**Product**
A belt-driven linear axis that works upright on a gantry robot and lowers and lifts a gripper. It is sold without gearbox and motor.

**Who needs it**
Builders of small handling gantries. They buy from our dealers, fit their own servo, and expect the dealer to change a worn belt with the axis still on the gantry.

**Performance**
- Payload 30 kg, hanging in line with the axis
- Working stroke 450 mm; strokes up to 1,500 mm should follow with few new parts
- 1 m/s, 5 m/s²
- Repeatability 0.2 mm
- At either end of the stroke, the drive or the motor's brake alone must stop the full load from full speed before hard contact

**Size and mass**
- At most 950 mm long, 190 mm wide and 175 mm high from the mounting face
- Raised, the tool face is at most 190 mm below the centre of the gantry's carriage
- At most 12 kg

**Must fit**
- Gantry carriage: four M8 on 110 x 186 mm, four 6 mm dowels on 150 x 186 mm
- Gearbox: 60 frame, 8:1, pilot 50 h7, four M5 on a 70 mm circle, shaft 14 h7 x 35 with key 5 x 5 x 25
- Servo: 750 W, giving 18.6 N m after the gearbox; rotor up to 1.4 kg cm²; brake 2.4 N m at the motor, closing in 20 ms
- Gripper: four M5 on 50 x 28 mm, two 5 mm dowels 50 mm apart
- Limit signals: 24 V PNP, normally closed

**Environment**
Dry factory halls with light dust.

**Volume and cost**
- 400 a year
- Works cost at most €650

**Our shop**
A mid-sized machine builder with sawing, turning, milling, welding and assembly. Regular suppliers cover castings, sheet metal, extrusions, mouldings, grinding, gear cutting, heat treatment, coatings and catalogue drive parts.

---

**What 30 kg upright asks of the drive**

I allow 4.7 kg for whatever moves with the payload, so 34.7 kg hangs on the belt. Standing still that is 340 N. At 5 m/s² upward it is 34.7 × (9.81 + 5) = 514 N. I limit the peak thrust to 900 N, which leaves room for hard stops, and size the load path for that; the buyer's drive must be set to it.

**The arm moves, the drive stands still**

A fixed beam with a moving carriage would hang at least 450 mm into the work space at all times, and the tool face may be only 190 mm below the gantry carriage when raised. So the beam itself moves through a fixed head. Driving from the beam's top end would carry motor and gearbox along. Each kilogram would cost 15 N of thrust, and the motor cables would flex on every stroke. I keep the drive on the head.

An open belt lies along the beam, clamped at both ends. Inside the head two idlers lead it up over one pulley. A longer stroke then needs only a longer beam, rail and belt, with more of the same rail screws and nuts.

**Pulley, idlers and the height of the head**

The pulley has 34 teeth of HTD 5M: 170 mm a turn, pitch radius 27.06 mm, 353 rpm at 1 m/s. The 514 N needs 13.9 N m, and speeding up the heaviest rotor takes another 1.7, against the servo's 18.6. A 28-tooth pulley would need less torque, but over the 30 mm bore and its keyway barely 1 mm would remain under the tooth grooves.

The idlers are 35 mm across, 50 mm either side of the pulley. With 50 mm idlers the belt radii add up to 53 mm, more than the centre distance, so the head and the beam would have to grow. The belt wraps 151° of the pulley, with 14 teeth in mesh.

**How tight the belt must be**

At the end of travel one belt path, from clamp to pulley top, is about 123 mm long and the other 712, so the short one takes 712/835 = 85% of the thrust. With 900 N of tension the belt sees 900 ± 765 N, or 135 to 1,665 N. It never goes slack and stays well under the 3,000 N of a 25 mm polyurethane belt with steel cords. Whether the cords survive bending backwards over 35 mm idlers isn't shown; before release the belt maker's minimum diameter must be checked and the idlers enlarged if need be. Steel cords also serve the repeatability.

The near jaw sits on two 4 mm dowels, so its hold on the block doesn't rely on friction. Shear is 1,665 / (2 × 12.6) = 66 MPa. Bending governs: the jaw hangs 1 mm clear of the block, giving about 330 MPa on a 2.5 mm arm, so the unhardened pins must become hardened ones before release. The far clamp slides 6 mm, more than one tooth, and two M4 screws draw it toward an end plate. There only friction under four M3 screws holds the jaw to its plate: about 2,600 N by estimate, to be tested.

**One rail is enough**

The belt pulls 26 mm above the beam's axis. At 900 N that is 23 N m, or 250 N on each of two guide blocks 94 mm apart. Each is rated 7.8 kN. A second rail would add cost and carry nothing useful. Rail and blocks lie in milled seats and are pushed against one flank, which sets them straight without a jig.

**Taking the customer's gearbox without a coupling**

The gearbox's shaft slides into a hollow drive shaft. A coupling would push the gearbox out by roughly the length of its 35 mm shaft. The price is alignment: gearbox and drive shaft share one axis with no give. So the gearbox's pilot and the drive bearing's seat are bored in one set-up in the same support. At 24.4 N m the gearbox key sees 3,490 N on 40 mm², or 87 MPa.

The shaft runs in a 6006 and a 6005 bearing, in two supports hung from the top plate. The drive plate has a window round the gearbox support and doesn't touch it.

**Stopping a falling load**

The rotor acts like 12.2 kg at the belt, so 46.9 kg must stop. Going down from 1 m/s:

- Drive, assumed to react in 10 ms: 687 − 340 N stops it after 88 mm in all.
- Brake alone: the load coasts for 20 ms and reaches 1.15 m/s. Then 710 − 340 N stops it after 105 mm in all.

Going up, the brake needs 35 mm. I give 95 mm of overrun below and 40 mm above. With 455 mm between the switches this makes 590 mm between the buffers.

The brake case is short by 10 mm if nothing rubs. About 40 N of friction at the belt would close the gap, and a test must show it. I can't count on that, and the drive's 10 ms come on top before the brake's current is cut. Falling for 30 ms, the load needs 128 mm; going up, 10 mm more make 45. So before release the overrun must grow to 145 mm below and 50 above, which makes the axis 910 mm long. Small polyurethane buffers catch only set-up and creep moves. Blocks behind the covers lead their push, up to (900 + 340) / 2 = 620 N each, into the walls.

**Materials and processes for 400 a year**

The cost aim rules out casting patterns and moulds for the head. Its walls and top plate are milled from 10 mm 6061 plate, its blocks from thicker 6061 stock, and the end covers are laser-cut 5052 sheet. Only the beam earns a die. It is a 42 x 42 mm 6063 extrusion with nut slots, a core for an M12 screw and screw ports. Its slot under the rail lies 1.5 mm deeper, so the lips keep 3.5 mm after the rail's seat is milled.

The flange is S235: three times as stiff as aluminium at the same 12 mm. It weighs about 3.2 kg. Steel walls and top plate as well would add some 2.6 kg and break the 12 kg limit. Shaft and idler axles are C45, turned and ground.

Belt, pulley, rail, bearings, switches, buffers and slot nuts are catalogue parts that a dealer can stock.

**Signals without moving cables**

Two M8 inductive switches stand on the drive plate, and steel flags are screwed to nuts in the beam's side slot. Each flag reaches 15 mm past its switch at the buffers, so the signal stays open throughout the overrun. The leads plug in on the fixed head.

**Assembly and belt change**

Nuts, rail, flags and guide blocks go onto the beam, then the flange onto the blocks. The head is built apart: side plate, idlers, then the pulley unit under its top plate, then the drive plate, which the idler axles locate. The head is lowered over the beam and screwed from below. End blocks, belt, clamps, covers and switches follow. At mid-stroke a belt span rings at 130 Hz when the tension is right.

To change the belt, the dealer first props the beam, which nothing else holds up, then removes the covers and clamps and threads the new one through the head's open ends. A slipped prop would drop up to 34.7 kg, so before release the head must get a lock pin that enters the beam and carries the full 340 N during this and any other work beneath it. Replacing a guide block needs the axis off the gantry, because its screws sit in the flange's underside.

**Check against the brief**

- Payload, speed, acceleration: met by calculation, 15.6 N m of 18.6 with the heaviest rotor; 1 m/s must wait for the longer overruns.
- Working stroke: met, 455 mm between switches.
- Strokes to 1,500 mm: few new parts, met; overruns for the heavier beam and its stiffness to be worked out and tested for each length.
- Repeatability 0.2 mm: to be tested.
- Stopping by the drive: not shown. 88 mm of 95 down rests on an assumed 10 ms, to be tested; the longer overrun gives room. Upward it needs 33 of 40.
- Stopping by the brake alone: missed once the drive's 10 ms count, 45 mm against 40 upward and, without friction, 128 against 95 downward. To be tested; until both overruns have grown I would limit speed to 0.75 m/s, which needs 29 mm up and 85 down.
- Size: met, 850 x 170 x 156 mm of 950 x 190 x 175; 910 long with the longer overruns.
- Raised tool face: met, 165 mm of 190 at the upper switch; 175 with the longer overrun above.
- Mass: met, about 10.7 kg by estimate; 11 with the 60 mm longer beam.
- Carriage, gearbox, gripper and signals: met as drawn: M8 on 110 x 186 mm, dowels on 150 x 186; pilot 50, M5 on 70; M5 on 50 x 28, dowels 50 apart; 24 V PNP, normally closed.
- Belt change on the gantry: met by layout, but safe only with the lock pin.
- Light dust: to be tested. Bearings are sealed, but the belt is bare and the head's ends are open below the covers.
- Works cost: not costed yet; the €650 must be checked before release. One rail, stock plate and a single die serve it.

Two more hazards stay open. The drive doesn't lock itself, so the motor must have its brake, and a torn belt still drops the load. The gap between end blocks and head can trap a hand. The gantry needs a guard against both, which the buyer must be asked to fit. The model still has the overruns of 95 mm below and 40 mm above, and it has neither the lock pin nor the guard yet.

design.py (build123d, millimetres) builds the pieces and their assembly, and ends with product, the parts list, where each made piece names the folder of its shop programs. Its other words: bodies: what moves as one, the first standing still; joins: how the copies of a body hold; joints: a tree, each at 0 in the pose drawn; stops: copies that meet at the end of a range; couples: gears, screws, belts and cables; order: each copy with the way it comes from, and how far; show: about six seconds of the product at work; stands: false if it is held, hung or bolted down; mounted: what a wall, door or bench holds; part_of: the larger machine; in_place: wound, tied or threaded where it sits; carries: the load of its use; yearly: how many are made in a year; spec: the ratings, loads, sizes and flows of such a product; tools: tool points with their payload. Part 1 of 2:

FILE: design.py
"""Omega-belt cantilever axis: 450 mm working stroke (590 between the buffers), 30 kg upright, sold without gearbox and motor.

x lies across the beam, y along it, z up from the mounting face. The drive face looks toward -x. In use -y points down.
"""
import math

from build123d import *


# ---- Threads, screws and fits ----
PITCH = {3: 0.5, 4: 0.7, 5: 0.8, 8: 1, 12: 1.75}  # M8 is the switches' fine thread
CLEARANCE = {3: 3.4, 4: 4.5, 5: 5.5, 8: 9, 12: 13.5}
COUNTERBORE = {3: 6.5, 4: 8, 5: 9.5, 8: 14, 12: 20}
SINK = {3: 3.3, 4: 4.5, 5: 5.5, 8: 8.5, 12: 13}  # depth of the counterbore
CAP_HEAD = {3: (5.5, 2.5), 4: (7, 3), 5: (8.5, 4), 12: (18, 10)}  # ISO 4762: head diameter, key
MOUTH = 1.2  # a tapped hole is chamfered to this many diameters
RUN_OUT = 2  # pitches of drilled hole under a blind thread
REAM_STOCK, REAM_RUN_OUT = 0.2, 1
EDGE = 0.4  # broken edges
LEAD = 0.5  # lead-in of bores and shafts
TIGHT, EASY = 0.02, 0.02  # interference of a press fit, play of a slip fit
RELIEF_W, RELIEF_DEEP = 1.5, 0.2  # run-out for the wheel at ground shoulders
DOWEL, DOWEL_L = 4, 10
DOWEL_IN = 6  # so much of a dowel is pressed in
PLATE = 10  # side, top, end and clamp plates

# ---- Flange ----
FLANGE_W, FLANGE_L, FLANGE_T = 170, 202, 12  # mirrored about the beam
MOUNT_X, MOUNT_PIN_X, MOUNT_Y = 55, 75, 93  # M8 screws and 6 H7 dowels of the gantry's carriage
MOUNT_PIN, MOUNT_PIN_MOUTH = 6, 7.6
PAD_W, PAD_L, PAD_H, GUIDE_SINK = 42, 136, 3, 6  # raised pad that seats the guide blocks

# ---- Head ----
HEAD_W, HEAD_L = 96, 160
WALL_L, WALL_H = 154, 134
WALL_X = (HEAD_W - PLATE) / 2
WALL_TOP = FLANGE_T + WALL_H
WALL_SCREW_Y, WALL_MID_SCREW_Y = 60, 20
FOOT_DOWEL_Y, TOP_DOWEL_Y = 40, 46
FOOT_THREAD, TOP_THREAD, COVER_THREAD = 11, 9, 8.5  # tapped depths
COVER_T = 3.04  # stock sheet
COVER_H, COVER_SCREW_IN = 74, 9
COVER_Z = WALL_TOP - COVER_H
NOTCH_W, NOTCH_H = 46, 15
STOP_L, STOP_H, STOP_T = 30, 14, 13  # blocks behind the covers, which take the buffers' blow
STOP_DOWEL_BACK, STOP_SINK, STOP_THREAD = 10, 6, 6.5
STOP_Y, STOP_Z = (WALL_L - STOP_L) / 2, COVER_Z + STOP_H / 2

# ---- Guide: low size 15 profile rail with two ball blocks ----
GUIDE_H, GUIDE_GAP = 24, 4.5
GUIDE_SEAT, GUIDE_PLAY, GUIDE_LEAD = 1.5, 0.1, 0.3  # rail and blocks lie in milled seats, against the +x flank
RAIL_W, RAIL_H, RAIL_WAIST = 15, 12.5, 11
RAIL_Z = FLANGE_T + PAD_H - GUIDE_SEAT + GUIDE_H  # the floor of the rail's seat
RAIL_PITCH, RAIL_HOLES, RAIL_HEAD, RAIL_SINK = 60, 13, 7.5, 5.3
CARRIAGE_W, CARRIAGE_L, CARRIAGE_STEEL = 34, 56.8, 39.8
CARRIAGE_HOLES, CARRIAGE_THREAD = 26, 6
CARRIAGE_Y = 47
NIPPLE_DOWN, NIPPLE_THREAD = 5.5, 4

# ---- Beam: 42 x 42 extrusion, grooves for slot 6 nuts ----
BEAM, BEAM_L, BEAM_CORNER = 42, 760, 2
BEAM_Y = -1
RAIL_END_GAP = 1  # the rail is sawn, and stays clear of the end blocks so that they seat on the beam
RAIL_L = BEAM_L - 2 * RAIL_END_GAP
BEAM_BOTTOM = RAIL_Z - GUIDE_SEAT
BEAM_Z = BEAM_BOTTOM + BEAM / 2
SLOT = 6.2
SLOT_LIP, SLOT_DEEP, SLOT_ROOM, SLOT_WALL, SLOT_ROUND = 3.5, 9.7, 16, 2.5, 0.6
LINE_AT, LINE_W, LINE_DEEP = 17.5, 2, 0.5  # fine groove beside each corner
PORT = 15  # screw ports in the corners, from the beam's axis
CORE_THREAD, PORT_THREAD = 26, 12
BEAM_DOWEL_AT = 10  # two dowels on a diagonal locate each end block
ENTRY_W, ENTRY_L, ENTRY_DEEP = 12, 20, 6  # nuts are let into the slot here
NUT_L, NUT_W, NUT_T, NUT_END = 17, 10.6, 5, 6

# ---- End blocks, end plate, buffers ----
BLOCK_W, BLOCK_L, BLOCK_H = 62, 40, 48
BLOCK_Y = (BEAM_L + BLOCK_L) / 2
BLOCK_TOP = BEAM_BOTTOM + BLOCK_H
CHANNEL_W, CHANNEL_DEEP = 36, 10
PORT_SINK = 10
TOOL_X, TOOL_ROWS, TOOL_THREAD = 25, 28, 8.5  # tool face: four M5
TOOL_PIN, TOOL_PIN_L = 5, 12  # tool face: two dowel holes
SIDE_HOLE_Z, SIDE_HOLE_PITCH, SIDE_THREAD = 9, 25, 8
BUFFER_D, BUFFER_L, BUFFER_X, BUFFER_Z = 8, 5, 26, 40
BUFFER_STUD, BUFFER_THREAD = 5, 6.5
END_PLATE_H, END_PLATE_CORNER = BLOCK_H + PLATE, 3
END_PLATE_SINK = 5

# ---- Belt: HTD 5M, 25 wide ----
BELT_PITCH, BELT_W, BELT_TEETH = 5, 25, 179
BELT_BACK, BELT_LAND = 1.17, 0.57  # from the pitch line to the back and to the land between the teeth
TOOTH_H, TOOTH_ROOT, BELT_TAIL = 2.06, 2.9, 2
GROOVE_W, GROOVE_DEEP, GROOVE_TIP = 3.25, 2.2, 0.4  # in pulley and jaws

# ---- Belt clamps ----
CLAMP_W, CLAMP_L, TENSION_L = 59, 30, 32
CLAMP_SCREW_X, CLAMP_SCREW_Y, CLAMP_THREAD = 24, 7.5, 6.5
JAW_SCREW_X, JAW_SCREW_Y = 14.5, 10.5
JAW_W, JAW_T, JAW_FLOOR, JAW_RIB, JAW_GROOVES = 35.5, 9, 5, 1.5, 6
JAW_SQUEEZE = 0.2  # the screws draw the jaw this far into the belt
JAW_DOWEL_X, JAW_DOWEL_DEEP = 8, 3.5  # the near jaw carries the hanging load on two dowels
TENSION_TRAVEL, TENSION_X, TENSION_THREAD = 6, 7.5, 15

# ---- Idlers ----
IDLER_Y, IDLER_D = 50, 35
IDLER_Z = BLOCK_TOP + IDLER_D / 2
IDLER_W, IDLER_BORE = 30, 24
B6001 = (12, 28, 8, 17.1, 0.3)  # bore, outside, width, over the inner ring, corners
SPACER_D, SPACER_BORE, SPACER_FLOAT = 16, 12.1, 0.1
SPACER_L = (HEAD_W - 2 * PLATE - IDLER_W) / 2 - SPACER_FLOAT
AXLE_SEAT, AXLE_SINK, AXLE_THREAD = 3, 5, 12
AXLE_L = HEAD_W - 2 * PLATE + 2 * AXLE_SEAT  # its screws draw it onto the floors of both seats, which places the drive plate

# ---- Pulley, hollow shaft and its two supports ----
PULLEY_Z, PULLEY_TEETH, PULLEY_W, PULLEY_BORE = 112, 34, 27, 30
PULLEY_R = PULLEY_TEETH * BELT_PITCH / (2 * math.pi)
PULLEY_D = 2 * (PULLEY_R - BELT_LAND)
RIM_D, RIM_T, RIM_FLARE = 59, 1.5, 0.5  # the pulley's flanges
PULLEY_L = PULLEY_W + 2 * RIM_T
PULLEY_TIGHT = 0.035  # H7/r6
PULLEY_KEY, PULLEY_KEY_H, PULLEY_KEY_L, PULLEY_KEY_DEEP, PULLEY_KEYWAY = 8, 7, 20, 4, 3.3  # DIN 6885
B6005 = (25, 47, 12, 32, 0.6)  # blind end: abutments of 28.2 at least and 43.8 at most
B6006 = (30, 55, 13, 38.2, 1)  # drive end: abutments of 34.6 at least and 50.4 at most
B6006_BALL, B6006_RACE = 7.1, (B6006[0] + B6006[1]) / 4
SUPPORT_X, SUPPORT_SCREW_Y = 23, 27.5
SUPPORT_T, SUPPORT_L, SUPPORT_BELOW, SUPPORT_CORNER = 14, 66, 32, 8
SUPPORT_LIP, SUPPORT_FLOAT, SUPPORT_THREAD, SUPPORT_DOWEL_Y = 42, 0.15, 13, 18
SUPPORT_ABOVE = WALL_TOP - PULLEY_Z
SUPPORT_IN = SUPPORT_X - SUPPORT_T / 2  # from the pulley's middle to each support, and to the blind end's bearing
COLLAR_D, COLLAR_L, JOURNAL_L, SHAFT_LEAD = 37, 2, 13, 0.3
COLLAR_END = PULLEY_L / 2 + COLLAR_L
DRIVE_SEAT_DEEP = COLLAR_END - SUPPORT_IN + B6006[2] + SUPPORT_FLOAT

# ---- Drive face: takes a 60-frame planetary gearbox (pilot 50 h7, four M5 on a 70 circle, shaft 14 h7 x 35, key DIN 6885 5 x 5 x 25) ----
# The gearbox's shaft slides into the hollow shaft with anti-seize paste, and its screws are tightened once the pulley has made a turn.
GEARBOX_SUPPORT_T, GEARBOX_GAP = 26, 6  # the hollow shaft ends this far under the face, clear of the gearbox's pilot and collar
PILOT_D, GEARBOX_CIRCLE, GEARBOX_THREAD = 50, 70, 11
GEARBOX_BOLT = GEARBOX_CIRCLE / 2 * math.cos(math.radians(45))
SOCKET_D, SOCKET_KEY, SOCKET_KEYWAY = 14, 5, 2.3  # the hollow shaft's H7 bore and its keyway
RUN_OUT_D, RUN_OUT_L = 19.5, 14  # the reamer and the broach run out into this bore
SHAFT_FRONT, SHAFT_BACK = SUPPORT_IN + GEARBOX_SUPPORT_T - GEARBOX_GAP, -SUPPORT_IN - JOURNAL_L
WINDOW_GAP = 0.5  # the drive plate stands clear of the gearbox support
WINDOW_W, WINDOW_DEEP, WINDOW_CORNER = SUPPORT_L + 2 * WINDOW_GAP, SUPPORT_ABOVE + SUPPORT_BELOW + WINDOW_GAP, SUPPORT_CORNER + WINDOW_GAP

# ---- Limit switches and their flags ----
WORKING_STROKE = 450
OVERRUN_DOWN, OVERRUN_UP = 95, 40  # from where a switch opens to the buffers
SWITCH_Y, SWITCH_THREAD, SWITCH_L, SWITCH_GAP = 55, 34, 45, 1
FLAG_W, FLAG_T, FLAG_CORNER, FLAG_HOLE_IN = 16, 4.76, 2, 15
FLAG_SINK = 9  # ISO 10642 M4
FLAG_PAST = 15  # a flag still reaches this far past its switch when the buffers meet
FLAG_L, LONG_FLAG_L = OVERRUN_UP + FLAG_PAST, OVERRUN_DOWN + FLAG_PAST

# ---- The belt's omega, and what follows from it ----
IDLER_R = IDLER_D / 2 + BELT_BACK
IDLER_REACH = math.hypot(IDLER_Y, PULLEY_Z - IDLER_Z)
CLIMB = math.atan2(PULLEY_Z - IDLER_Z, IDLER_Y) + math.asin((IDLER_R + PULLEY_R) / IDLER_REACH)  # half the wrap
RISER = math.sqrt(IDLER_REACH ** 2 - (IDLER_R + PULLEY_R) ** 2)
HALF_OMEGA = (IDLER_R + PULLEY_R) * CLIMB + RISER
CLAMP_Y = BEAM_Y - BLOCK_Y
FIRST_TOOTH = CLAMP_Y - (JAW_GROOVES - 1) / 2 * BELT_PITCH + IDLER_Y - HALF_OMEGA  # along the belt from the pulley's top
TENSION_Y = CLAMP_Y + (BELT_TEETH - JAW_GROOVES) * BELT_PITCH - 2 * (HALF_OMEGA - IDLER_Y)
PULLEY_PHASE = math.degrees(FIRST_TOOTH % BELT_PITCH / PULLEY_R)
JAW_Z = BLOCK_TOP - JAW_T
JAW_BED = JAW_T - BELT_BACK - BELT_LAND + JAW_SQUEEZE
HALF_STROKE = BEAM_L / 2 - BUFFER_L - WALL_L / 2 - COVER_T
FLAG_END = HALF_STROKE + SWITCH_Y + FLAG_PAST  # from the beam's middle
FEED = PULLEY_TEETH * BELT_PITCH  # mm a turn

X, Y, Z = Vector(1, 0, 0), Vector(0, 1, 0), Vector(0, 0, 1)
BOTH = (-1, 1)
ON_FLOOR = (Align.CENTER, Align.CENTER, Align.MIN)
UNDER_TOP = (Align.CENTER, Align.CENTER, Align.MAX)


def corners(x, y, z):
    return [(i * x, j * y, z) for i in BOTH for j in BOTH]


# ---- Hole patterns, in each piece's own coordinates ----
FOOT_YS = (-WALL_SCREW_Y, -WALL_MID_SCREW_Y, WALL_MID_SCREW_Y, WALL_SCREW_Y)
DRIVE_TOP_YS = (-WALL_SCREW_Y, WALL_SCREW_Y)
COVER_ZS = (COVER_SCREW_IN, COVER_H - COVER_SCREW_IN)
FLANGE_MOUNTS = corners(MOUNT_X, MOUNT_Y, FLANGE_T)
FLANGE_PINS = corners(MOUNT_PIN_X, MOUNT_Y, FLANGE_T)
FLANGE_DOWELS = [(WALL_X, s * FOOT_DOWEL_Y, FLANGE_T) for s in BOTH]
FLANGE_WALL_SCREWS = [(s * WALL_X, y, 0) for s in BOTH for y in FOOT_YS]
FLANGE_GUIDE_SCREWS = [(x, y + s * CARRIAGE_Y, 0) for s in BOTH for x, y, _ in corners(CARRIAGE_HOLES / 2, CARRIAGE_HOLES / 2, 0)]
WALL_FOOT_HOLES = [(0, y, 0) for y in FOOT_YS]
WALL_FOOT_DOWELS = [(0, s * FOOT_DOWEL_Y, 0) for s in BOTH]
WALL_TOP_DOWELS = [(0, s * TOP_DOWEL_Y, WALL_H) for s in BOTH]
WALL_COVER_HOLES = {s: [(0, s * WALL_L / 2, WALL_H - COVER_H + z) for z in COVER_ZS] for s in BOTH}
WALL_AXLE_SCREWS = [(PLATE / 2, s * IDLER_Y, IDLER_Z - FLANGE_T) for s in BOTH]
WALL_AXLE_SEATS = [(-PLATE / 2, y, z) for _, y, z in WALL_AXLE_SCREWS]
WALL_STOP_SCREWS = [(-PLATE / 2, s * STOP_Y, STOP_Z - FLANGE_T) for s in BOTH]
WALL_STOP_DOWELS = [(-PLATE / 2, s * (STOP_Y - STOP_DOWEL_BACK), STOP_Z - FLANGE_T) for s in BOTH]
STOP_SCREW, STOP_DOWEL = (0, 0, STOP_T), (-STOP_DOWEL_BACK, 0, 0)
DRIVE_SWITCHES = [(PLATE / 2, s * SWITCH_Y, BEAM_Z - FLANGE_T) for s in BOTH]
TOP_WALL_SCREWS = [(WALL_X, y, PLATE) for y in FOOT_YS] + [(-WALL_X, y, PLATE) for y in DRIVE_TOP_YS]
TOP_SUPPORT_SCREWS = corners(SUPPORT_X, SUPPORT_SCREW_Y, PLATE)
TOP_DOWELS = corners(SUPPORT_X, SUPPORT_DOWEL_Y, 0) + [(WALL_X, s * TOP_DOWEL_Y, 0) for s in BOTH]
COVER_HOLES = [(s * WALL_X, y) for s in BOTH for y in COVER_ZS]
SUPPORT_SCREWS = [(0, s * SUPPORT_SCREW_Y, SUPPORT_ABOVE) for s in BOTH]
SUPPORT_DOWELS = [(0, s * SUPPORT_DOWEL_Y, SUPPORT_ABOVE) for s in BOTH]
SUPPORT_MOUTH, GEARBOX_MOUTH = (-SUPPORT_T / 2, 0, 0), (GEARBOX_SUPPORT_T - SUPPORT_T / 2, 0, 0)
GEARBOX_HOLES = [(GEARBOX_MOUTH[0], y, z) for y, z, _ in corners(GEARBOX_BOLT, GEARBOX_BOLT, 0)]
BEAM_PORTS = {s: [(i * PORT, s * BEAM_L / 2, -PORT) for i in BOTH] for s in BOTH}
BEAM_DOWELS = {s: [(-s * i * BEAM_DOWEL_AT, s * BEAM_L / 2, i * BEAM_DOWEL_AT) for i in BOTH] for s in BOTH}
BLOCK_DOWELS = [(x, BLOCK_L / 2, BEAM / 2 + z) for x, _, z in BEAM_DOWELS[-1]]
BLOCK_JAW_DOWELS = [(s * JAW_DOWEL_X, 0, BLOCK_H - CHANNEL_DEEP) for s in BOTH]
BLOCK_CORE = (0, -BLOCK_L / 2, BEAM / 2)
BLOCK_PORTS = [(s * PORT, -BLOCK_L / 2, BEAM / 2 - PORT) for s in BOTH]
BLOCK_TOOL_HOLES = [(x, -BLOCK_L / 2, BLOCK_H / 2 + z) for x, z, _ in corners(TOOL_X, TOOL_ROWS / 2, 0)]
BLOCK_TOOL_PINS = [(s * TOOL_X, -BLOCK_L / 2, BLOCK_H / 2) for s in BOTH]
BLOCK_SIDE_HOLES = {s: [(s * BLOCK_W / 2, 0, SIDE_HOLE_Z + k * SIDE_HOLE_PITCH) for k in (0, 1)] for s in BOTH}
BLOCK_CLAMP_HOLES = corners(CLAMP_SCREW_X, CLAMP_SCREW_Y, BLOCK_H)
BLOCK_BUFFERS = [(s * BUFFER_X, BLOCK_L / 2, BUFFER_Z) for s in BOTH]
END_PLATE_SCREWS = [(x, PLATE, z) for x, _, z in BLOCK_TOOL_HOLES]
END_PLATE_PINS = [(x, 0, z) for x, _, z in BLOCK_TOOL_PINS]
END_PLATE_TENSION = [(s * TENSION_X, PLATE, BLOCK_H + PLATE / 2) for s in BOTH]
CLAMP_SCREWS = corners(CLAMP_SCREW_X, CLAMP_SCREW_Y, PLATE)
CLAMP_JAW_SCREWS = corners(JAW_SCREW_X, JAW_SCREW_Y, PLATE)
TENSION_HOLES = [(s * TENSION_X, TENSION_L / 2, PLATE / 2) for s in BOTH]
JAW_L = JAW_GROOVES * BELT_PITCH
JAW_HOLES = corners(JAW_SCREW_X, JAW_SCREW_Y, JAW_FLOOR)
JAW_DOWELS = [(x, y, 0) for x, y, _ in BLOCK_JAW_DOWELS]
JAW_GROOVE_YS = [(k - (JAW_GROOVES - 1) / 2) * BELT_PITCH for k in range(JAW_GROOVES)]
RAIL_YS = [(k - RAIL_HOLES // 2) * RAIL_PITCH for k in range(RAIL_HOLES)]
FLAG_XS = {length: [s * (length / 2 - FLAG_HOLE_IN) for s in BOTH] for length in (FLAG_L, LONG_FLAG_L)}


# ---- Features that many pieces share ----
def on_face(normal, points):
    return Locations(*[Plane(origin=point, z_dir=normal) for point in points])


def tap_drill(d):
    return round(d - PITCH[d], 1)


def tapped_hole(d, depth, blind=True):
    CounterSinkHole(d / 2, MOUTH * d / 2, depth, counter_sink_angle=90)
    if blind:
        Hole(tap_drill(d) / 2, depth + RUN_OUT * PITCH[d])


def reamed_hole(d, depth, blind=True):
    CounterSinkHole(d / 2, d / 2 + EDGE, depth, counter_sink_angle=90)
    if blind:
        Hole((round(d) - REAM_STOCK) / 2, depth + REAM_RUN_OUT)


def screw_seat(d, through, sink=None):
    CounterBoreHole(CLEARANCE[d] / 2, COUNTERBORE[d] / 2, sink or SINK[d], through)


def bored_seat(d, depth):
    Hole(d / 2, depth)
    Cone(d / 2, d / 2 + LEAD, LEAD, align=UNDER_TOP, mode=Mode.SUBTRACT)


def reliefs(*places):
    """Grooves in the journals of a shaft along z, each (diameter, z of the shoulder, the side of it on which the journal lies)."""
    with BuildSketch(Plane.XZ) as grooves:
        with Locations(*[(d / 2, shoulder + side * RELIEF_W / 2) for d, shoulder, side in places]):
            Rectangle(2 * RELIEF_DEEP, RELIEF_W)
    return grooves.sketch


def seat_flanks(width):
    """x of the two flanks of a seat for the rail or the guide blocks; the second is the datum."""
    return -width / 2 - GUIDE_PLAY, width / 2


def guide_seat(width, mouth, inward):
    """The section of such a seat, sunk from z = mouth upward (1) or downward (-1)."""
    left, right = seat_flanks(width)
    lead, floor = mouth + inward * GUIDE_LEAD, mouth + inward * GUIDE_SEAT
    with BuildSketch(Plane.XZ) as seat:
        Polygon((left - GUIDE_LEAD, mouth), (left, lead), (left, floor), (right, floor), (right, lead), (right + GUIDE_LEAD, mouth), align=None)
    return seat.sketch


def rims(part, axis):
    """The outlines of the two faces that lie furthest apart along the axis."""
    faces = part.faces().filter_by(axis).group_by(axis)
    return [edge for face in (*faces[0], *faces[-1]) for edge in face.outer_wire().edges()]


# ---- Head ----
def make_flange():
    with BuildPart() as flange:
        Box(FLANGE_W, FLANGE_L, FLANGE_T, align=ON_FLOOR)
        chamfer(rims(flange, Axis.Z), EDGE)
        with Locations((0, 0, FLANGE_T)):
            Box(PAD_W, PAD_L, PAD_H, align=ON_FLOOR)
        extrude(guide_seat(CARRIAGE_W, FLANGE_T + PAD_H, -1), amount=PAD_L / 2, both=True, mode=Mode.SUBTRACT)
        with on_face(Z, FLANGE_MOUNTS):
            screw_seat(8, FLANGE_T)
        with on_face(Z, FLANGE_PINS):
            CounterSinkHole(MOUNT_PIN / 2, MOUNT_PIN_MOUTH / 2, FLANGE_T, counter_sink_angle=90)
        with on_face(Z, FLANGE_DOWELS):
            reamed_hole(DOWEL - TIGHT, DOWEL_IN)
        with on_face(-Z, FLANGE_WALL_SCREWS):
            screw_seat(5, FLANGE_T)
        with on_face(-Z, FLANGE_GUIDE_SCREWS):
            screw_seat(4, FLANGE_T + PAD_H, GUIDE_SINK)
    return flange.part


def hanging(width, height, corner, top):
    """An outline across x that hangs from z = top, its lower corners rounded."""
    with BuildSketch(Plane.YZ) as outline:
        with Locations((0, top)):
            Rectangle(width, height, align=(Align.CENTER, Align.MAX))
        fillet(outline.vertices().group_by(Axis.Y)[0], corner)
    return outline.sketch


def wall(top_ys, window=None):
    """What the side plate and the drive plate have in common. The outer face looks toward +x."""
    with BuildPart() as plate:
        Box(PLATE, WALL_L, WALL_H, align=ON_FLOOR)
        if window:
            extrude(window, amount=PLATE / 2, both=True, mode=Mode.SUBTRACT)
        chamfer(rims(plate, Axis.X), EDGE)
        with on_face(X, WALL_AXLE_SCREWS):
            screw_seat(5, PLATE, AXLE_SINK)
        with on_face(-X, WALL_AXLE_SEATS):
            bored_seat(B6001[0], AXLE_SEAT)
        with on_face(-X, WALL_STOP_SCREWS):
            tapped_hole(4, STOP_THREAD)
        with on_face(-X, WALL_STOP_DOWELS):
            reamed_hole(DOWEL - TIGHT, DOWEL_IN)
        with on_face(Z, [(0, y, WALL_H) for y in top_ys]):
            tapped_hole(4, TOP_THREAD)
        with on_face(-Z, WALL_FOOT_HOLES):
            tapped_hole(5, FOOT_THREAD)
        for side, holes in WALL_COVER_HOLES.items():
            with on_face(side * Y, holes):
                tapped_hole(4, COVER_THREAD)
    return plate.part


def make_side_plate():
    with BuildPart() as plate:
        add(wall(FOOT_YS))
        with on_face(-Z, WALL_FOOT_DOWELS):
            reamed_hole(DOWEL + EASY, DOWEL_L / 2)
        with on_face(Z, WALL_TOP_DOWELS):
            reamed_hole(DOWEL - TIGHT, DOWEL_IN)
    return plate.part


def make_drive_plate():
    with BuildPart() as plate:
        add(wall(DRIVE_TOP_YS, hanging(WINDOW_W, WINDOW_DEEP, WINDOW_CORNER, WALL_H)))  # the gearbox passes through
        with on_face(X, DRIVE_SWITCHES):
            tapped_hole(8, PLATE, blind=False)
    return plate.part


def make_top_plate():
    with BuildPart() as plate:
        Box(HEAD_W, HEAD_L, PLATE, align=ON_FLOOR)
        chamfer(rims(plate, Axis.Z), EDGE)
        with on_face(Z, TOP_WALL_SCREWS):
            screw_seat(4, PLATE)
        with on_face(Z, TOP_SUPPORT_SCREWS):
            screw_seat(5, PLATE)
        with on_face(-Z, TOP_DOWELS):
            reamed_hole(DOWEL + EASY, DOWEL_L / 2)
    return plate.part


def make_end_cover():
    with BuildPart() as cover:
        with BuildSketch():
            Rectangle(HEAD_W, COVER_H, align=(Align.CENTER, Align.MIN))
            Rectangle(NOTCH_W, NOTCH_H, align=(Align.CENTER, Align.MIN), mode=Mode.SUBTRACT)
            with Locations(*COVER_HOLES):
                Circle(CLEARANCE[4] / 2, mode=Mode.SUBTRACT)
        extrude(amount=COVER_T)
    return cover.part


def make_stop_block():
    """Lies on a wall's inner face at z = 0; its +x end backs the cover where a buffer lands."""
    with BuildPart() as stop:
        Box(STOP_L, STOP_H, STOP_T, align=ON_FLOOR)
        chamfer(rims(stop, Axis.Z), EDGE)
        with on_face(Z, [STOP_SCREW]):
            screw_seat(4, STOP_T, STOP_SINK)
        with on_face(-Z, [STOP_DOWEL]):
            reamed_hole(DOWEL + EASY, DOWEL_L / 2)
    return stop.part


def support(thickness, seat_d, seat_deep, lip):
    """Hangs from the top plate. The origin is on the shaft's axis, under the screws; the bearing enters from -x and stops on the lip."""
    with BuildPart() as block:
        extrude(Pos(SUPPORT_MOUTH) * hanging(SUPPORT_L, SUPPORT_ABOVE + SUPPORT_BELOW, SUPPORT_CORNER, SUPPORT_ABOVE), amount=thickness)
        chamfer(rims(block, Axis.X), EDGE)
        with on_face(-X, [SUPPORT_MOUTH]):
            bored_seat(seat_d, seat_deep)
            Hole(lip / 2, thickness)
        with on_face(Z, SUPPORT_SCREWS):
            tapped_hole(5, SUPPORT_THREAD)
        with on_face(Z, SUPPORT_DOWELS):
            reamed_hole(DOWEL - TIGHT, DOWEL_IN)
    return block.part


def make_bearing_support():
    return support(SUPPORT_T, B6005[1], B6005[2] + SUPPORT_FLOAT, SUPPORT_LIP)


def make_gearbox_support():
    """The lip behind the bearing is the gearbox's pilot: both are bored in one set-up, so gearbox and shaft share one axis."""
    with BuildPart() as block:
        add(support(GEARBOX_SUPPORT_T, B6006[1], DRIVE_SEAT_DEEP, PILOT_D))
        with on_face(X, [GEARBOX_MOUTH]):
            bored_seat(PILOT_D, GEARBOX_GAP)
        with on_face(X, GEARBOX_HOLES):
            tapped_hole(5, GEARBOX_THREAD)
    return block.part


# ---- Shaft and idlers: their axes lie along z ----
def make_drive_shaft():
    """The origin is in the middle of the pulley. The gearbox's keyed shaft goes in from +z; its keyway points to +x, the pulley's to -x."""
    steps = ((B6005[0] + TIGHT / 2, SHAFT_BACK, -SUPPORT_IN),  # k5
             (PULLEY_BORE + PULLEY_TIGHT, -SUPPORT_IN, PULLEY_L / 2),
             (COLLAR_D, PULLEY_L / 2, COLLAR_END),
             (B6006[0] + TIGHT / 2, COLLAR_END, SHAFT_FRONT))  # k5
    with BuildPart() as shaft:
        for diameter, start, end in steps:
            with Locations((0, 0, start)):
                Cylinder(diameter / 2, end - start, align=ON_FLOOR)
        chamfer([max(step, key=lambda edge: edge.radius) for step in shaft.edges().filter_by(GeomType.CIRCLE).group_by(Axis.Z)], SHAFT_LEAD)
        revolve(reliefs((B6005[0], -SUPPORT_IN, -1), (PULLEY_BORE, PULLEY_L / 2, -1), (B6006[0], COLLAR_END, 1)), mode=Mode.SUBTRACT)
        with Locations((0, 0, SHAFT_FRONT)):
            bored_seat(SOCKET_D, SHAFT_FRONT - SHAFT_BACK)
            Box(SOCKET_D / 2 + SOCKET_KEYWAY, SOCKET_KEY, SHAFT_FRONT - SHAFT_BACK, align=(Align.MIN, Align.CENTER, Align.MAX), mode=Mode.SUBTRACT)
        with on_face(-Z, [(0, 0, SHAFT_BACK)]):
            bored_seat(RUN_OUT_D, RUN_OUT_L)
        with Locations((0, 0, SHAFT_BACK + RUN_OUT_L)):
            Cone(RUN_OUT_D / 2, SOCKET_D / 2, (RUN_OUT_D - SOCKET_D) / 2, align=ON_FLOOR, mode=Mode.SUBTRACT)
        with BuildSketch(Plane.YZ.offset(PULLEY_KEY_DEEP - PULLEY_BORE / 2)):
            SlotOverall(PULLEY_KEY_L, PULLEY_KEY, rotation=90)
        extrude(amount=-PULLEY_KEY_H, mode=Mode.SUBTRACT)
    return shaft.part


def make_idler_roller():
    with BuildPart() as roller:
        Cylinder(IDLER_D / 2, IDLER_W)
        chamfer(rims(roller, Axis.Z), LEAD)
        Hole(IDLER_BORE / 2, IDLER_W)
        for side in BOTH:
            with on_face(side * Z, [(0, 0, side * IDLER_W / 2)]):
                bored_seat(B6001[1] - TIGHT, B6001[2])
    return roller.part


def make_idler_axle():
    with BuildPart() as axle:
        Cylinder((B6001[0] - EASY) / 2, AXLE_L)
        chamfer(rims(axle, Axis.Z), LEAD)
        Cylinder(SPACER_D / 2, IDLER_W - 2 * B6001[2])
        revolve(reliefs(*[(B6001[0], s * (IDLER_W / 2 - B6001[2]), s) for s in BOTH]), mode=Mode.SUBTRACT)
        for side in BOTH:
            with on_face(side * Z, [(0, 0, side * AXLE_L / 2)]):
                tapped_hole(5, AXLE_THREAD)
    return axle.part


def make_idler_spacer():
    with BuildPart() as spacer:
        Cylinder(SPACER_D / 2, SPACER_L, align=ON_FLOOR)
        Hole(SPACER_BORE / 2, SPACER_L)
        chamfer(spacer.edges().filter_by(GeomType.CIRCLE), EDGE)
    return spacer.part


# ---- Beam and its ends ----
def slot_outline(sunk):
    """A groove for slot 6 nuts in the beam's +x face. The rail's lies deeper, so that its lips stay whole under the milled seat."""
    face = BEAM / 2 - sunk
    under, knee, floor = face - SLOT_LIP, face - SLOT_LIP - SLOT_WALL, face - SLOT_DEEP
    half = [(BEAM, SLOT / 2), (under, SLOT / 2), (under, SLOT_ROOM / 2), (knee, SLOT_ROOM / 2), (floor, SLOT_ROOM / 2 - (knee - floor))]
    return [(u, -v) for u, v in half[::-1]] + half


def beam_section():
    """As extruded; the rail's side is -y."""
    face = BEAM / 2
    line_r = (LINE_W ** 2 / 4 + LINE_DEEP ** 2) / (2 * LINE_DEEP)
    with BuildSketch() as section:
        Rectangle(BEAM, BEAM)
        for turn, sunk in ((0, 0), (90, 0), (180, 0), (270, GUIDE_SEAT)):
            Polygon(*slot_outline(sunk), align=None, rotation=turn, mode=Mode.SUBTRACT)
        fillet([v for v in section.vertices() if min(abs(v.X), abs(v.Y)) < face - 1], SLOT_ROUND)
        fillet([v for v in section.vertices() if min(abs(v.X), abs(v.Y)) > face - 1], BEAM_CORNER)
        with PolarLocations(face + line_r - LINE_DEEP, 4):
            with Locations((0, -LINE_AT), (0, LINE_AT)):
                Circle(line_r, mode=Mode.SUBTRACT)
        Circle(tap_drill(12) / 2, mode=Mode.SUBTRACT)
        with GridLocations(2 * PORT, 2 * PORT, 2, 2):
            Circle(tap_drill(5) / 2, mode=Mode.SUBTRACT)
    return section.sketch


def make_beam():
    with BuildPart() as beam:
        extrude(Plane.XZ * beam_section(), amount=BEAM_L / 2, both=True)
        with BuildSketch(Plane.YZ.offset(BEAM / 2)):
            with Locations((-BEAM_L / 2, 0)):
                SlotOverall(2 * ENTRY_L, ENTRY_W)
        extrude(amount=-ENTRY_DEEP, mode=Mode.SUBTRACT)
        extrude(guide_seat(RAIL_W, -BEAM / 2, 1), amount=BEAM_L / 2, both=True, mode=Mode.SUBTRACT)
        for side in BOTH:
            with on_face(side * Y, [(0, side * BEAM_L / 2, 0)]):
                tapped_hole(12, CORE_THREAD, blind=False)
            with on_face(side * Y, BEAM_PORTS[side]):
                tapped_hole(5, PORT_THREAD, blind=False)
            with on_face(side * Y, BEAM_DOWELS[side]):
                reamed_hole(DOWEL - TIGHT, DOWEL_IN + REAM_RUN_OUT, blind=False)
    return beam.part


def make_end_block():
    """The tool face looks toward -y, the beam butts on +y."""
    with BuildPart() as block:
        Box(BLOCK_W, BLOCK_L, BLOCK_H, align=ON_FLOOR)
        chamfer(rims(block, Axis.Y) + block.edges().filter_by(Axis.Y).group_by(Axis.Z)[-1], EDGE)
        with Locations((0, 0, BLOCK_H)):
            Box(CHANNEL_W, BLOCK_L, 2 * CHANNEL_DEEP, mode=Mode.SUBTRACT)
        with on_face(-Y, [BLOCK_CORE]):
            screw_seat(12, BLOCK_L)
        with on_face(-Y, BLOCK_PORTS):
            screw_seat(5, BLOCK_L, PORT_SINK)
        with on_face(-Y, BLOCK_TOOL_HOLES):
            tapped_hole(5, TOOL_THREAD)
        with on_face(-Y, BLOCK_TOOL_PINS):
            reamed_hole(TOOL_PIN - TIGHT, DOWEL_IN)
        for side, holes in BLOCK_SIDE_HOLES.items():
            with on_face(side * X, holes):
                tapped_hole(5, SIDE_THREAD)
        with on_face(Z, BLOCK_CLAMP_HOLES):
            tapped_hole(3, CLAMP_THREAD)
        with on_face(Y, BLOCK_BUFFERS):
            tapped_hole(4, BUFFER_THREAD)
        with on_face(Y, BLOCK_DOWELS):
            reamed_hole(DOWEL + EASY, DOWEL_L / 2)
        with on_face(Z, BLOCK_JAW_DOWELS):  # empty at the far end, where the jaw slides
            reamed_hole(DOWEL - TIGHT, DOWEL_IN)
    return block.part


def make_end_plate():
    """Bolts to the far block's tool face at y = 0 and anchors the tension screws."""
    with BuildPart() as plate:
        Box(BLOCK_W, PLATE, END_PLATE_H, align=(Align.CENTER, Align.MIN, Align.MIN))
        fillet(plate.edges().filter_by(Axis.Y).group_by(Axis.Z)[-1], END_PLATE_CORNER)
        chamfer(rims(plate, Axis.Y), EDGE)
        with on_face(Y, END_PLATE_SCREWS):
            screw_seat(5, PLATE, END_PLATE_SINK)
        with on_face(Y, END_PLATE_TENSION):
            screw_seat(4, PLATE)
        with on_face(-Y, END_PLATE_PINS):
            reamed_hole(TOOL_PIN + EASY, PLATE, blind=False)
    return plate.part


def make_clamp_plate():
    with BuildPart() as plate:
        Box(CLAMP_W, CLAMP_L, PLATE, align=ON_FLOOR)
        chamfer(rims(plate, Axis.Z), EDGE)
        with on_face(Z, CLAMP_SCREWS + CLAMP_JAW_SCREWS):
            screw_seat(3, PLATE)
    return plate.part


def make_tension_plate():
    with BuildPart() as plate:
        Box(CLAMP_W, TENSION_L, PLATE, align=ON_FLOOR)
        chamfer(rims(plate, Axis.Z), EDGE)
        with on_face(Z, CLAMP_JAW_SCREWS):
            screw_seat(3, PLATE)
        for width, depth in ((COUNTERBORE[3], SINK[3]), (CLEARANCE[3], PLATE)):
            with BuildSketch(Plane.XY.offset(PLATE)):
                with GridLocations(2 * CLAMP_SCREW_X, 2 * CLAMP_SCREW_Y, 2, 2):
                    SlotCenterToCenter(TENSION_TRAVEL, width, rotation=90)
            extrude(amount=-depth, mode=Mode.SUBTRACT)
        with on_face(Y, TENSION_HOLES):
            tapped_hole(4, TENSION_THREAD)
    return plate.part


def make_belt_jaw():
    """Hangs in the block's channel; four screws draw its HTD 5M grooves up onto the belt's teeth until its ribs meet the plate."""
    with BuildPart() as jaw:
        Box(JAW_W, JAW_L, JAW_FLOOR, align=ON_FLOOR)
        with on_face(Z, JAW_HOLES):
            Hole(3 / 2, JAW_FLOOR)  # M3
        with GridLocations(JAW_W - JAW_RIB, 0, 2, 1):
            Box(JAW_RIB, JAW_L, JAW_T, align=ON_FLOOR)
        with BuildSketch(Plane.YZ):
            Rectangle(JAW_L, JAW_BED, align=(Align.CENTER, Align.MIN))
            with Locations(*[(y, JAW_BED) for y in JAW_GROOVE_YS]):
                SlotOverall(2 * GROOVE_DEEP, GROOVE_W, rotation=90, mode=Mode.SUBTRACT)
        extrude(amount=BELT_W / 2, both=True)
        with on_face(-Z, JAW_DOWELS):
            reamed_hole(DOWEL + EASY, JAW_DOWEL_DEEP)
    return jaw.part


def flag(length):
    with BuildPart() as strip:
        with BuildSketch():
            RectangleRounded(length, FLAG_W, FLAG_CORNER)
        extrude(amount=FLAG_T)
        with Locations(*[(x, 0, FLAG_T) for x in FLAG_XS[length]]):
            CounterSinkHole(CLEARANCE[4] / 2, FLAG_SINK / 2, FLAG_T, counter_sink_angle=90)
    return strip.part


def make_switch_flag():  # ends the way up
    return flag(FLAG_L)


def make_long_switch_flag():  # ends the way down
    return flag(LONG_FLAG_L)


# ---- Bought parts ----
def make_pulley():
    """HTD 5M, with its flanges crimped on. The keyway and one groove point to -x."""
    with BuildPart() as pulley:
        with BuildSketch() as teeth:
            Circle(PULLEY_D / 2)
            with PolarLocations(PULLEY_D / 2, PULLEY_TEETH):
                SlotOverall(2 * GROOVE_DEEP, GROOVE_W, mode=Mode.SUBTRACT)
            tips = [v for v in teeth.vertices() if abs(math.hypot(v.X, v.Y) - PULLEY_D / 2) < 0.01]
            fillet(tips, GROOVE_TIP)
        extrude(amount=PULLEY_W / 2, both=True)
        with BuildSketch(Plane.XZ):
            with Locations((0, PULLEY_W / 2)):
                Polygon((0, 0), (PULLEY_R, 0), (RIM_D / 2, RIM_FLARE), (RIM_D / 2, RIM_T), (0, RIM_T), align=None)
            mirror(about=Plane.XZ)
        revolve()
        for side in BOTH:
            with on_face(side * Z, [(0, 0, side * PULLEY_L / 2)]):
                bored_seat(PULLEY_BORE, PULLEY_L)
        Box(PULLEY_BORE / 2 + PULLEY_KEYWAY, PULLEY_KEY, PULLEY_L, align=(Align.MAX, Align.CENTER, Align.CENTER), mode=Mode.SUBTRACT)
    return pulley.part


def belt_point(s, out):
    """(y, z) of the point that lies s along the pitch line from the pulley's top, and out from it toward the belt's back."""
    side, s = math.copysign(1, s), abs(s)
    wrapped = PULLEY_R * CLIMB
    if s <= wrapped + RISER:  # round the pulley, then straight down to the idler
        turn, on = min(s / PULLEY_R, CLIMB), max(s - wrapped, 0)
        return (side * ((PULLEY_R + out) * math.sin(turn) + on * math.cos(turn)),
                PULLEY_Z + (PULLEY_R + out) * math.cos(turn) - on * math.sin(turn))
    turn, on = max(HALF_OMEGA - s, 0) / IDLER_R, max(s - HALF_OMEGA, 0)  # under the idler, then along the beam
    return side * (IDLER_Y - (IDLER_R - out) * math.sin(turn) + on), IDLER_Z - (IDLER_R - out) * math.cos(turn)


def make_belt():
    teeth = [FIRST_TOOTH + k * BELT_PITCH for k in range(BELT_TEETH)]
    start, end = teeth[0] - BELT_TAIL, teeth[-1] + BELT_TAIL
    wrapped = PULLEY_R * CLIMB
    lands = [start, *(s + side * TOOTH_ROOT / 2 for s in teeth for side in BOTH), end]

    def back(*places):
        return [belt_point(s, BELT_BACK) for s in places]

    def land(*places):
        return [belt_point(s, -BELT_LAND) for s in places]

    with BuildPart() as belt:
        with BuildSketch(Plane.YZ):
            with BuildLine():
                ThreePointArc(*back(-wrapped, 0, wrapped))
                for side, tail in zip(BOTH, (start, end)):
                    Line(*back(side * wrapped, side * (wrapped + RISER)))
                    ThreePointArc(*back(side * (wrapped + RISER), side * (HALF_OMEGA - IDLER_R * CLIMB / 2), side * HALF_OMEGA))
                    Polyline(*back(side * HALF_OMEGA, tail), *land(tail))
                for pair in zip(lands[::2], lands[1::2]):
                    Line(*land(*pair))
                for s in teeth:
                    left, right = land(s - TOOTH_ROOT / 2, s + TOOTH_ROOT / 2)
                    ThreePointArc(left, belt_point(s, -BELT_LAND - TOOTH_H), right)
            make_face()
        extrude(amount=BELT_W / 2, both=True)
    return belt.part


def rail_bar(length, play):
    w, n, h = RAIL_W / 2 + play, RAIL_WAIST / 2 + play, RAIL_H
    half = [(w, 0), (w, 0.45 * h), (n, 0.58 * h), (n, 0.68 * h), (w, 0.8 * h), (w, 0.95 * h + play), (w - 0.05 * h, h + play)]
    with BuildPart() as bar:
        with BuildSketch(Plane.YZ):
            Polygon(*half, *[(-y, z) for y, z in half[::-1]], align=None)
        extrude(amount=length / 2, both=True)
    return bar.part


def make_rail():
    with BuildPart() as rail:
        add(rail_bar(RAIL_L, 0))
        with Locations(*[(x, 0, RAIL_H) for x in RAIL_YS]):
            CounterBoreHole(CLEARANCE[4] / 2, RAIL_HEAD / 2, RAIL_SINK, RAIL_H)
    return rail.part


def make_guide_block():
    with BuildPart() as block:
        with Locations((0, 0, GUIDE_GAP)):
            Box(CARRIAGE_STEEL, CARRIAGE_W, GUIDE_H - GUIDE_GAP, align=ON_FLOOR)
            chamfer(block.edges().filter_by(Axis.X).group_by(Axis.Z)[-1], LEAD)
            Box(CARRIAGE_L - 3, CARRIAGE_W - 1, GUIDE_H - GUIDE_GAP - 0.7, align=ON_FLOOR)  # ball return caps
            Box(CARRIAGE_L, CARRIAGE_W - 2, GUIDE_H - GUIDE_GAP - 1.2, align=ON_FLOOR)  # end seals
        add(rail_bar(CARRIAGE_L, 0.05), mode=Mode.SUBTRACT)
        with on_face(Z, corners(CARRIAGE_HOLES / 2, CARRIAGE_HOLES / 2, GUIDE_H)):
            Hole(2, CARRIAGE_THREAD + 0.5)
        with on_face(X, [(CARRIAGE_L / 2, 0, GUIDE_H - NIPPLE_DOWN)]):
            Hole(2, NIPPLE_THREAD + 2)
    return block.part


def make_grease_nipple():
    with BuildPart() as nipple:
        with BuildSketch(Plane.XZ):
            Polygon((0.6, -NIPPLE_THREAD), (2, -NIPPLE_THREAD), (2, 2), (1.5, 2.8), (2.2, 4), (2.2, 4.6), (1.2, 5.7), (0, 5.7), (0, 4), (0.6, 4), align=None)
        revolve()
        with BuildSketch():
            RegularPolygon(3, 6, major_radius=False)
            Circle(0.6, mode=Mode.SUBTRACT)
        extrude(amount=2)
    return nipple.part


def make_slot_nut():
    half = [(2.95, 0.9), (2.95, 0), (NUT_W / 2, 0), (NUT_W / 2, -3.2), (3.5, -NUT_T)]
    with BuildPart() as nut:
        with BuildSketch(Plane.YZ.offset(-NUT_END)):
            Polygon(*half[::-1], *[(-y, z) for y, z in half], align=None)
        extrude(amount=NUT_L)
        with Locations((NUT_L - NUT_END - 2.1, 0, SLOT_LIP - SLOT_DEEP + 1.5)):
            Sphere(1.5)  # the sprung ball, which presses on the slot's floor
        Hole(2, 2 * NUT_T)
    return nut.part

def make_inner_ring(bore, outside, width, shoulder, corner):
    with BuildPart() as ring:
        Cylinder(shoulder / 2, width, align=ON_FLOOR)
        Hole(bore / 2, width)
        chamfer(ring.edges().filter_by(GeomType.CIRCLE).group_by(SortBy.RADIUS)[0], corner)
    return ring.part


def make_outer_ring(bore, outside, width, shoulder, corner):  # with balls and seals
    with BuildPart() as ring:
        Cylinder(outside / 2, width, align=ON_FLOOR)
        chamfer(rims(ring, Axis.Z), corner)
        Hole(shoulder / 2 + 0.25, width)
    return ring.part


def make_drive_inner_ring():
    with BuildPart() as ring:
        add(make_inner_ring(*B6006))
        with Locations((0, 0, B6006[2] / 2)):
            Torus(B6006_RACE, B6006_BALL / 2 + 2 * EASY, mode=Mode.SUBTRACT)
    return ring.part


def make_drive_outer_ring():  # its row of balls runs in the inner ring's groove
    with BuildPart() as ring:
        add(make_outer_ring(*B6006))
        with Locations((0, 0, B6006[2] / 2)):
            Torus(B6006_RACE, B6006_BALL / 2)
    return ring.part


def make_pulley_key():
    with BuildPart() as key:
        with BuildSketch():
            SlotOverall(PULLEY_KEY_L, PULLEY_KEY)
        extrude(amount=PULLEY_KEY_H)
        chamfer(rims(key, Axis.Z), 0.3)
    return key.part


def make_limit_switch():
    """The sensing face lies at z = 0; the top is a three-pin M8 plug (IEC 61076-2-104)."""
    with BuildPart() as switch:
        Cylinder(4, SWITCH_L, align=ON_FLOOR)
        chamfer(rims(switch, Axis.Z), LEAD)
        with BuildSketch(Plane.XY.offset(SWITCH_THREAD)):
            Circle(4)
            Circle(3.3, mode=Mode.SUBTRACT)
        extrude(amount=4, mode=Mode.SUBTRACT)
        with Locations((0, 0, SWITCH_L)):
            Hole(2.8, 6)
        with BuildSketch(Plane.XY.offset(SWITCH_L - 6)):
            with Locations((-1.7, 0), (1.7, 0), (0, 1.7)):
                Circle(0.5)
        extrude(amount=5)
    return switch.part


def make_lock_nut():
    with BuildPart() as nut:
        with BuildSketch():
            RegularPolygon(6.5, 6, major_radius=False)
            Circle(4, mode=Mode.SUBTRACT)
        extrude(amount=4)
    return nut.part


def make_buffer():
    with BuildPart() as buffer:
        Cylinder(BUFFER_D / 2, BUFFER_L, align=ON_FLOOR)
        fillet(buffer.edges().group_by(Axis.Z)[-1], LEAD)
        Cylinder(2, BUFFER_STUD, align=UNDER_TOP)
    return buffer.part


def make_dowel(d, length):
    with BuildPart() as dowel:
        Cylinder(d / 2, length, align=ON_FLOOR)
        chamfer(rims(dowel, Axis.Z), d / 10)
    return dowel.part


def finish_screw(screw, d, top, key, key_depth):
    """Chamfers the tip and sinks the hexagon socket."""
    chamfer(screw.edges().group_by(Axis.Z)[0], min(0.12 * d, 0.6))
    with BuildSketch() as socket:
        RegularPolygon(key / 2, 6, major_radius=False)
    extrude(Plane.XY.offset(top) * socket.sketch, amount=-key_depth, mode=Mode.SUBTRACT)


def make_cap_screw(d, length):
    head, key = CAP_HEAD[d]
    with BuildPart() as screw:
        Cylinder(head / 2, d, align=ON_FLOOR)
        chamfer(screw.edges().group_by(Axis.Z)[-1], d / 12)
        Cylinder(d / 2, length, align=UNDER_TOP)
        finish_screw(screw, d, d, key, 0.55 * d)
    return screw.part


def make_button_screw(length):  # M4
    with BuildPart() as screw:
        with BuildSketch(Plane.XZ):
            with BuildLine():
                Polyline((1.55, 2.2), (0, 2.2), (0, -length), (2, -length), (2, 0), (3.8, 0), (3.8, 0.35))
                RadiusArc((3.8, 0.35), (1.55, 2.2), -4.4)
            make_face()
        revolve()
        finish_screw(screw, 4, 2.2, 2.5, 1.4)
    return screw.part


def make_countersunk_screw(length):  # M4
    with BuildPart() as screw:
        with BuildSketch(Plane.XZ):
            Polygon((0, 0), (0, -length), (2, -length), (2, -2.48), (4.48, 0), align=None)
        revolve()
        finish_screw(screw, 4, 0, 2.5, 1.7)
    return screw.part


# ---- Assembly ----
def frame(origin, z_dir, x_dir=None):
    return Location(Plane(origin=origin, z_dir=z_dir, x_dir=x_dir))


def seated(on, points, normal, sink=0):
    """Places for screws, dowels and buffers in holes of the piece that stands at `on`."""
    return [on * frame(Vector(point) - normal * sink, normal) for point in points]


if __name__ == "__main__":
    side_plate = Pos(WALL_X, 0, FLANGE_T)
    drive_plate = Pos(-WALL_X, 0, FLANGE_T) * Rot(Z=180)
    top_plate = Pos(0, 0, WALL_TOP)
    covers = [frame((0, s * WALL_L / 2, COVER_Z), s * Y, -s * X) for s in BOTH]
    walls = [side_plate, drive_plate]
    stops = [on * frame(point, -X, s * Y) for on in walls for s, point in zip(BOTH, WALL_STOP_SCREWS)]
    supports = [Pos(SUPPORT_X, 0, PULLEY_Z), Pos(-SUPPORT_X, 0, PULLEY_Z) * Rot(Z=180)]
    shaft = frame((0, 0, PULLEY_Z), -X, Z) * Rot(Z=PULLEY_PHASE)
    blind_bearing, drive_bearing = shaft * Rot(X=180) * Pos(0, 0, SUPPORT_IN), shaft * Pos(0, 0, COLLAR_END)
    idlers = [frame((0, s * IDLER_Y, IDLER_Z), X) for s in BOTH]
    idler_ends = [idler * Rot(X=turn) for idler in idlers for turn in (0, 180)]
    guides = [frame((0, s * CARRIAGE_Y, RAIL_Z), -Z, s * Y) for s in BOTH]
    switches = [frame((-BEAM / 2 - FLAG_T - SWITCH_GAP, s * SWITCH_Y, BEAM_Z), -X) for s in BOTH]
    beam = Pos(0, BEAM_Y, BEAM_Z)
    rail = frame((0, BEAM_Y, RAIL_Z), -Z, Y)
    flags = {length: frame((-BEAM / 2, BEAM_Y + s * (FLAG_END - length / 2), BEAM_Z), -X, Y) for s, length in zip(BOTH, (FLAG_L, LONG_FLAG_L))}
    flag_holes = [at * Pos(x, 0, 0) for length, at in flags.items() for x in FLAG_XS[length]]
    blocks = [Pos(0, BEAM_Y - BLOCK_Y, BEAM_BOTTOM), Pos(0, BEAM_Y + BLOCK_Y, BEAM_BOTTOM) * Rot(Z=180)]
    end_plate = Pos(0, BEAM_Y + BLOCK_Y + BLOCK_L / 2, BEAM_BOTTOM)
    clamps = [Pos(0, y, BLOCK_TOP) for y in (CLAMP_Y, TENSION_Y)]

    cap = {size: make_cap_screw(*size) for size in ((3, 12), (3, 16), (4, 12), (4, 16), (4, 20), (5, 12), (5, 16), (5, 40), (12, 50))}
    button, countersunk, slot_nut = make_button_screw(10), make_countersunk_screw(12), make_slot_nut()
    roller, axle, spacer = make_idler_roller(), make_idler_axle(), make_idler_spacer()
    block, jaw, cover, buffer, stop = make_end_block(), make_belt_jaw(), make_end_cover(), make_buffer(), make_stop_block()
    guide, nipple, switch, lock_nut = make_guide_block(), make_grease_nipple(), make_limit_switch(), make_lock_nut()
    dowel, tool_dowel = make_dowel(DOWEL, DOWEL_L), make_dowel(TOOL_PIN, TOOL_PIN_L)
    small_inner, small_outer = make_inner_ring(*B6001), make_outer_ring(*B6001)

    assembly = Compound(children=[
        Location() * make_flange(),  # Flange-1
        side_plate * make_side_plate(),  # Side plate-1
        drive_plate * make_drive_plate(),  # Drive plate-1
        top_plate * make_top_plate(),  # Top plate-1
        *[at * cover for at in covers],  # End cover
        *[at * stop for at in stops],  # Stop block
        supports[0] * make_bearing_support(),  # Bearing support-1
        supports[1] * make_gearbox_support(),  # Gearbox support-1
        shaft * make_drive_shaft(),  # Drive shaft-1
        shaft * make_pulley(),  # Pulley-1
        shaft * frame((PULLEY_KEY_DEEP - PULLEY_BORE / 2, 0, 0), -X, Z) * make_pulley_key(),  # Pulley key-1
        blind_bearing * make_inner_ring(*B6005),  # Shaft bearing inner ring-1
        blind_bearing * make_outer_ring(*B6005),  # Shaft bearing outer ring-1
        drive_bearing * make_drive_inner_ring(),  # Drive bearing inner ring-1
        drive_bearing * make_drive_outer_ring(),  # Drive bearing outer ring-1
        *[at * roller for at in idlers],  # Idler roller
        *[at * axle for at in idlers],  # Idler axle
        *[end * Pos(0, 0, IDLER_W / 2) * spacer for end in idler_ends],  # Idler spacer
        *[end * Pos(0, 0, IDLER_W / 2 - B6001[2]) * small_inner for end in idler_ends],  # Idler bearing inner ring
        *[end * Pos(0, 0, IDLER_W / 2 - B6001[2]) * small_outer for end in idler_ends],  # Idler bearing outer ring
        *[at * guide for at in guides],  # Guide block
        *[at * frame((CARRIAGE_L / 2, 0, GUIDE_H - NIPPLE_DOWN), X) * nipple for at in guides],  # Grease nipple
        *[at * switch for at in switches],  # Limit switch
        *[at * lock_nut for at in seated(drive_plate, DRIVE_SWITCHES[::-1], X)],  # Switch nut
        *[at * dowel for at in seated(Location(), FLANGE_DOWELS, Z, DOWEL_IN)],  # Foot dowel
        *[at * dowel for at in seated(side_plate, WALL_TOP_DOWELS, Z, DOWEL_IN)],  # Top dowel
        *[at * dowel for on in supports for at in seated(on, SUPPORT_DOWELS, Z, DOWEL_IN)],  # Support dowel
        *[at * dowel for on in walls for at in seated(on, WALL_STOP_DOWELS, -X, DOWEL_IN)],  # Stop dowel
        *[at * cap[4, 12] for on in stops for at in seated(on, [STOP_SCREW], Z, STOP_SINK)],  # Stop screw
        *[at * cap[4, 12] for at in seated(Location(), FLANGE_GUIDE_SCREWS, -Z, GUIDE_SINK)],  # Guide screw
        *[at * cap[5, 16] for at in seated(Location(), FLANGE_WALL_SCREWS, -Z, SINK[5])],  # Foot screw
        *[at * cap[4, 12] for at in seated(top_plate, TOP_WALL_SCREWS, Z, SINK[4])],  # Top screw
        *[at * cap[5, 16] for at in seated(top_plate, TOP_SUPPORT_SCREWS, Z, SINK[5])],  # Support screw
        *[at * cap[5, 12] for on in walls for at in seated(on, WALL_AXLE_SCREWS, X, AXLE_SINK)],  # Axle screw
        *[on * Pos(x, y, COVER_T) * button for on in covers for x, y in COVER_HOLES],  # Cover screw
        beam * make_beam(),  # Beam-1
        *[at * dowel for s in BOTH for at in seated(beam, BEAM_DOWELS[s], s * Y, DOWEL_IN)],  # Beam dowel
        rail * make_rail(),  # Rail-1
        *[rail * Pos(x, 0, -SLOT_LIP) * slot_nut for x in RAIL_YS],  # Rail nut
        *[rail * Pos(x, 0, RAIL_H - RAIL_SINK) * cap[4, 16] for x in RAIL_YS],  # Rail screw
        flags[FLAG_L] * make_switch_flag(),  # Switch flag-1
        flags[LONG_FLAG_L] * make_long_switch_flag(),  # Long switch flag-1
        *[at * Pos(0, 0, -SLOT_LIP) * slot_nut for at in flag_holes],  # Flag nut
        *[at * Pos(0, 0, FLAG_T) * countersunk for at in flag_holes],  # Flag screw
        *[at * block for at in blocks],  # End block
        *[at * cap[12, 50] for on in blocks for at in seated(on, [BLOCK_CORE], -Y, SINK[12])],  # Core screw
        *[at * cap[5, 40] for on in blocks for at in seated(on, BLOCK_PORTS, -Y, PORT_SINK)],  # Port screw
        *[at * buffer for on in blocks for at in seated(on, BLOCK_BUFFERS, Y)],  # Buffer
        end_plate * make_end_plate(),  # End plate-1
        *[at * tool_dowel for at in seated(blocks[1], BLOCK_TOOL_PINS, -Y, DOWEL_IN)],  # End dowel
        *[at * cap[5, 12] for at in seated(end_plate, END_PLATE_SCREWS, Y, END_PLATE_SINK)],  # End plate screw
        clamps[0] * make_clamp_plate(),  # Clamp plate-1
        clamps[1] * make_tension_plate(),  # Tension plate-1
        *[at * dowel for at in seated(blocks[0], BLOCK_JAW_DOWELS, Z, DOWEL_IN)],  # Jaw dowel
        *[Pos(0, y, JAW_Z) * jaw for y in (CLAMP_Y, TENSION_Y)],  # Belt jaw
        *[at * cap[3, 16] for on in clamps for at in seated(on, CLAMP_JAW_SCREWS, Z, SINK[3])],  # Jaw screw
        *[at * cap[3, 12] for on in blocks for at in seated(on, BLOCK_CLAMP_HOLES, Z, SINK[3] - PLATE)],  # Clamp screw
        *[at * cap[4, 20] for at in seated(end_plate, END_PLATE_TENSION, Y, SINK[4])],  # Tension screw
        Location() * make_belt(),  # Belt-1
    ])


def copies(name, *numbers):
    """copies("Pin", 4) is Pin-1 to Pin-4; copies("Pin", 3, 4) is Pin-3 and Pin-4."""
    first, last = numbers if len(numbers) == 2 else (1, *numbers)
    return [f"{name}-{k}" for k in range(first, last + 1)]


def made(name, material="aluminium 6061-T6", finish="anodised aluminium", **more):
    return {name: {"folder": name.lower().replace(" ", "_"), "material": material, "finish": finish, **more}}


def bought(what, *names, **more):
    return {name: {"bought": what, **more} for name in names}


def thread(d, start, end, male=False):
    return {"male": male, "d": d, "pitch": PITCH[d], "from": list(start), "to": list(end)}


def put(names, way=None, travel=30):
    step = {"put": names if isinstance(names, list) else [names]}
    return step if way is None else {**step, "from": list(way), "travel": travel}


def idler_steps(k):
    near, far = 2 * k - 1, 2 * k
    return {"group": f"idler {k}", "steps": [
        put(f"Idler roller-{k}"),
        put([f"Idler bearing outer ring-{near}", f"Idler bearing inner ring-{near}"], X),
        put(f"Idler axle-{k}", -X, 70),
        put([f"Idler bearing outer ring-{far}", f"Idler bearing inner ring-{far}"], -X, 45),
        put(f"Idler spacer-{near}", X),
        put(f"Idler spacer-{far}", -X)]}


GUIDE = f"profile rail and carriage 15, low, {RAIL_L} long, two carriages, 7.8 kN each"
DRIVE_BEARING = "deep groove ball bearing 6006-2RS, 30 x 55 x 13, 13.2 kN"
KEY_WAY = -Vector(0, math.sin(math.radians(PULLEY_PHASE)), math.cos(math.radians(PULLEY_PHASE)))
STROKE = [-HALF_STROKE - BEAM_Y, HALF_STROKE - BEAM_Y]
TURNS = [end * 360 / FEED for end in STROKE]
SHOW_TURN = 360
BRIGHT = {"finish": "stainless steel"}
STOP_PARTS = ("Stop dowel", "Stop block", "Stop screw")
# Forces in N. The belt's tension equals the peak thrust; at the buffers the short span takes or sheds 85% of the thrust.
PEAK_THRUST, SHORT_SPAN = 900, 0.85
BELT_PEAK = PEAK_THRUST * (1 + SHORT_SPAN)

product = {
    "name": f"Omega-belt cantilever axis, {WORKING_STROKE} mm working stroke",
    "yearly": 400,
    "part_of": "gantry robot",
    "stands": False,
    "mounted": ["Flange-1"],
    "pieces": {
        **made("Flange", "mild steel S235", "zinc steel"),
        **made("Side plate"), **made("Top plate"), **made("Stop block"), **made("Bearing support"), **made("Gearbox support"),
        **made("Drive plate", threads=[thread(8, (x, y, z), (-x, y, z)) for x, y, z in DRIVE_SWITCHES]),
        **made("End cover", "aluminium 5052-H32"),
        **made("Drive shaft", "steel C45", "blackened steel"),
        **made("Idler roller"),
        **made("Idler axle", "steel C45", "blackened steel"),
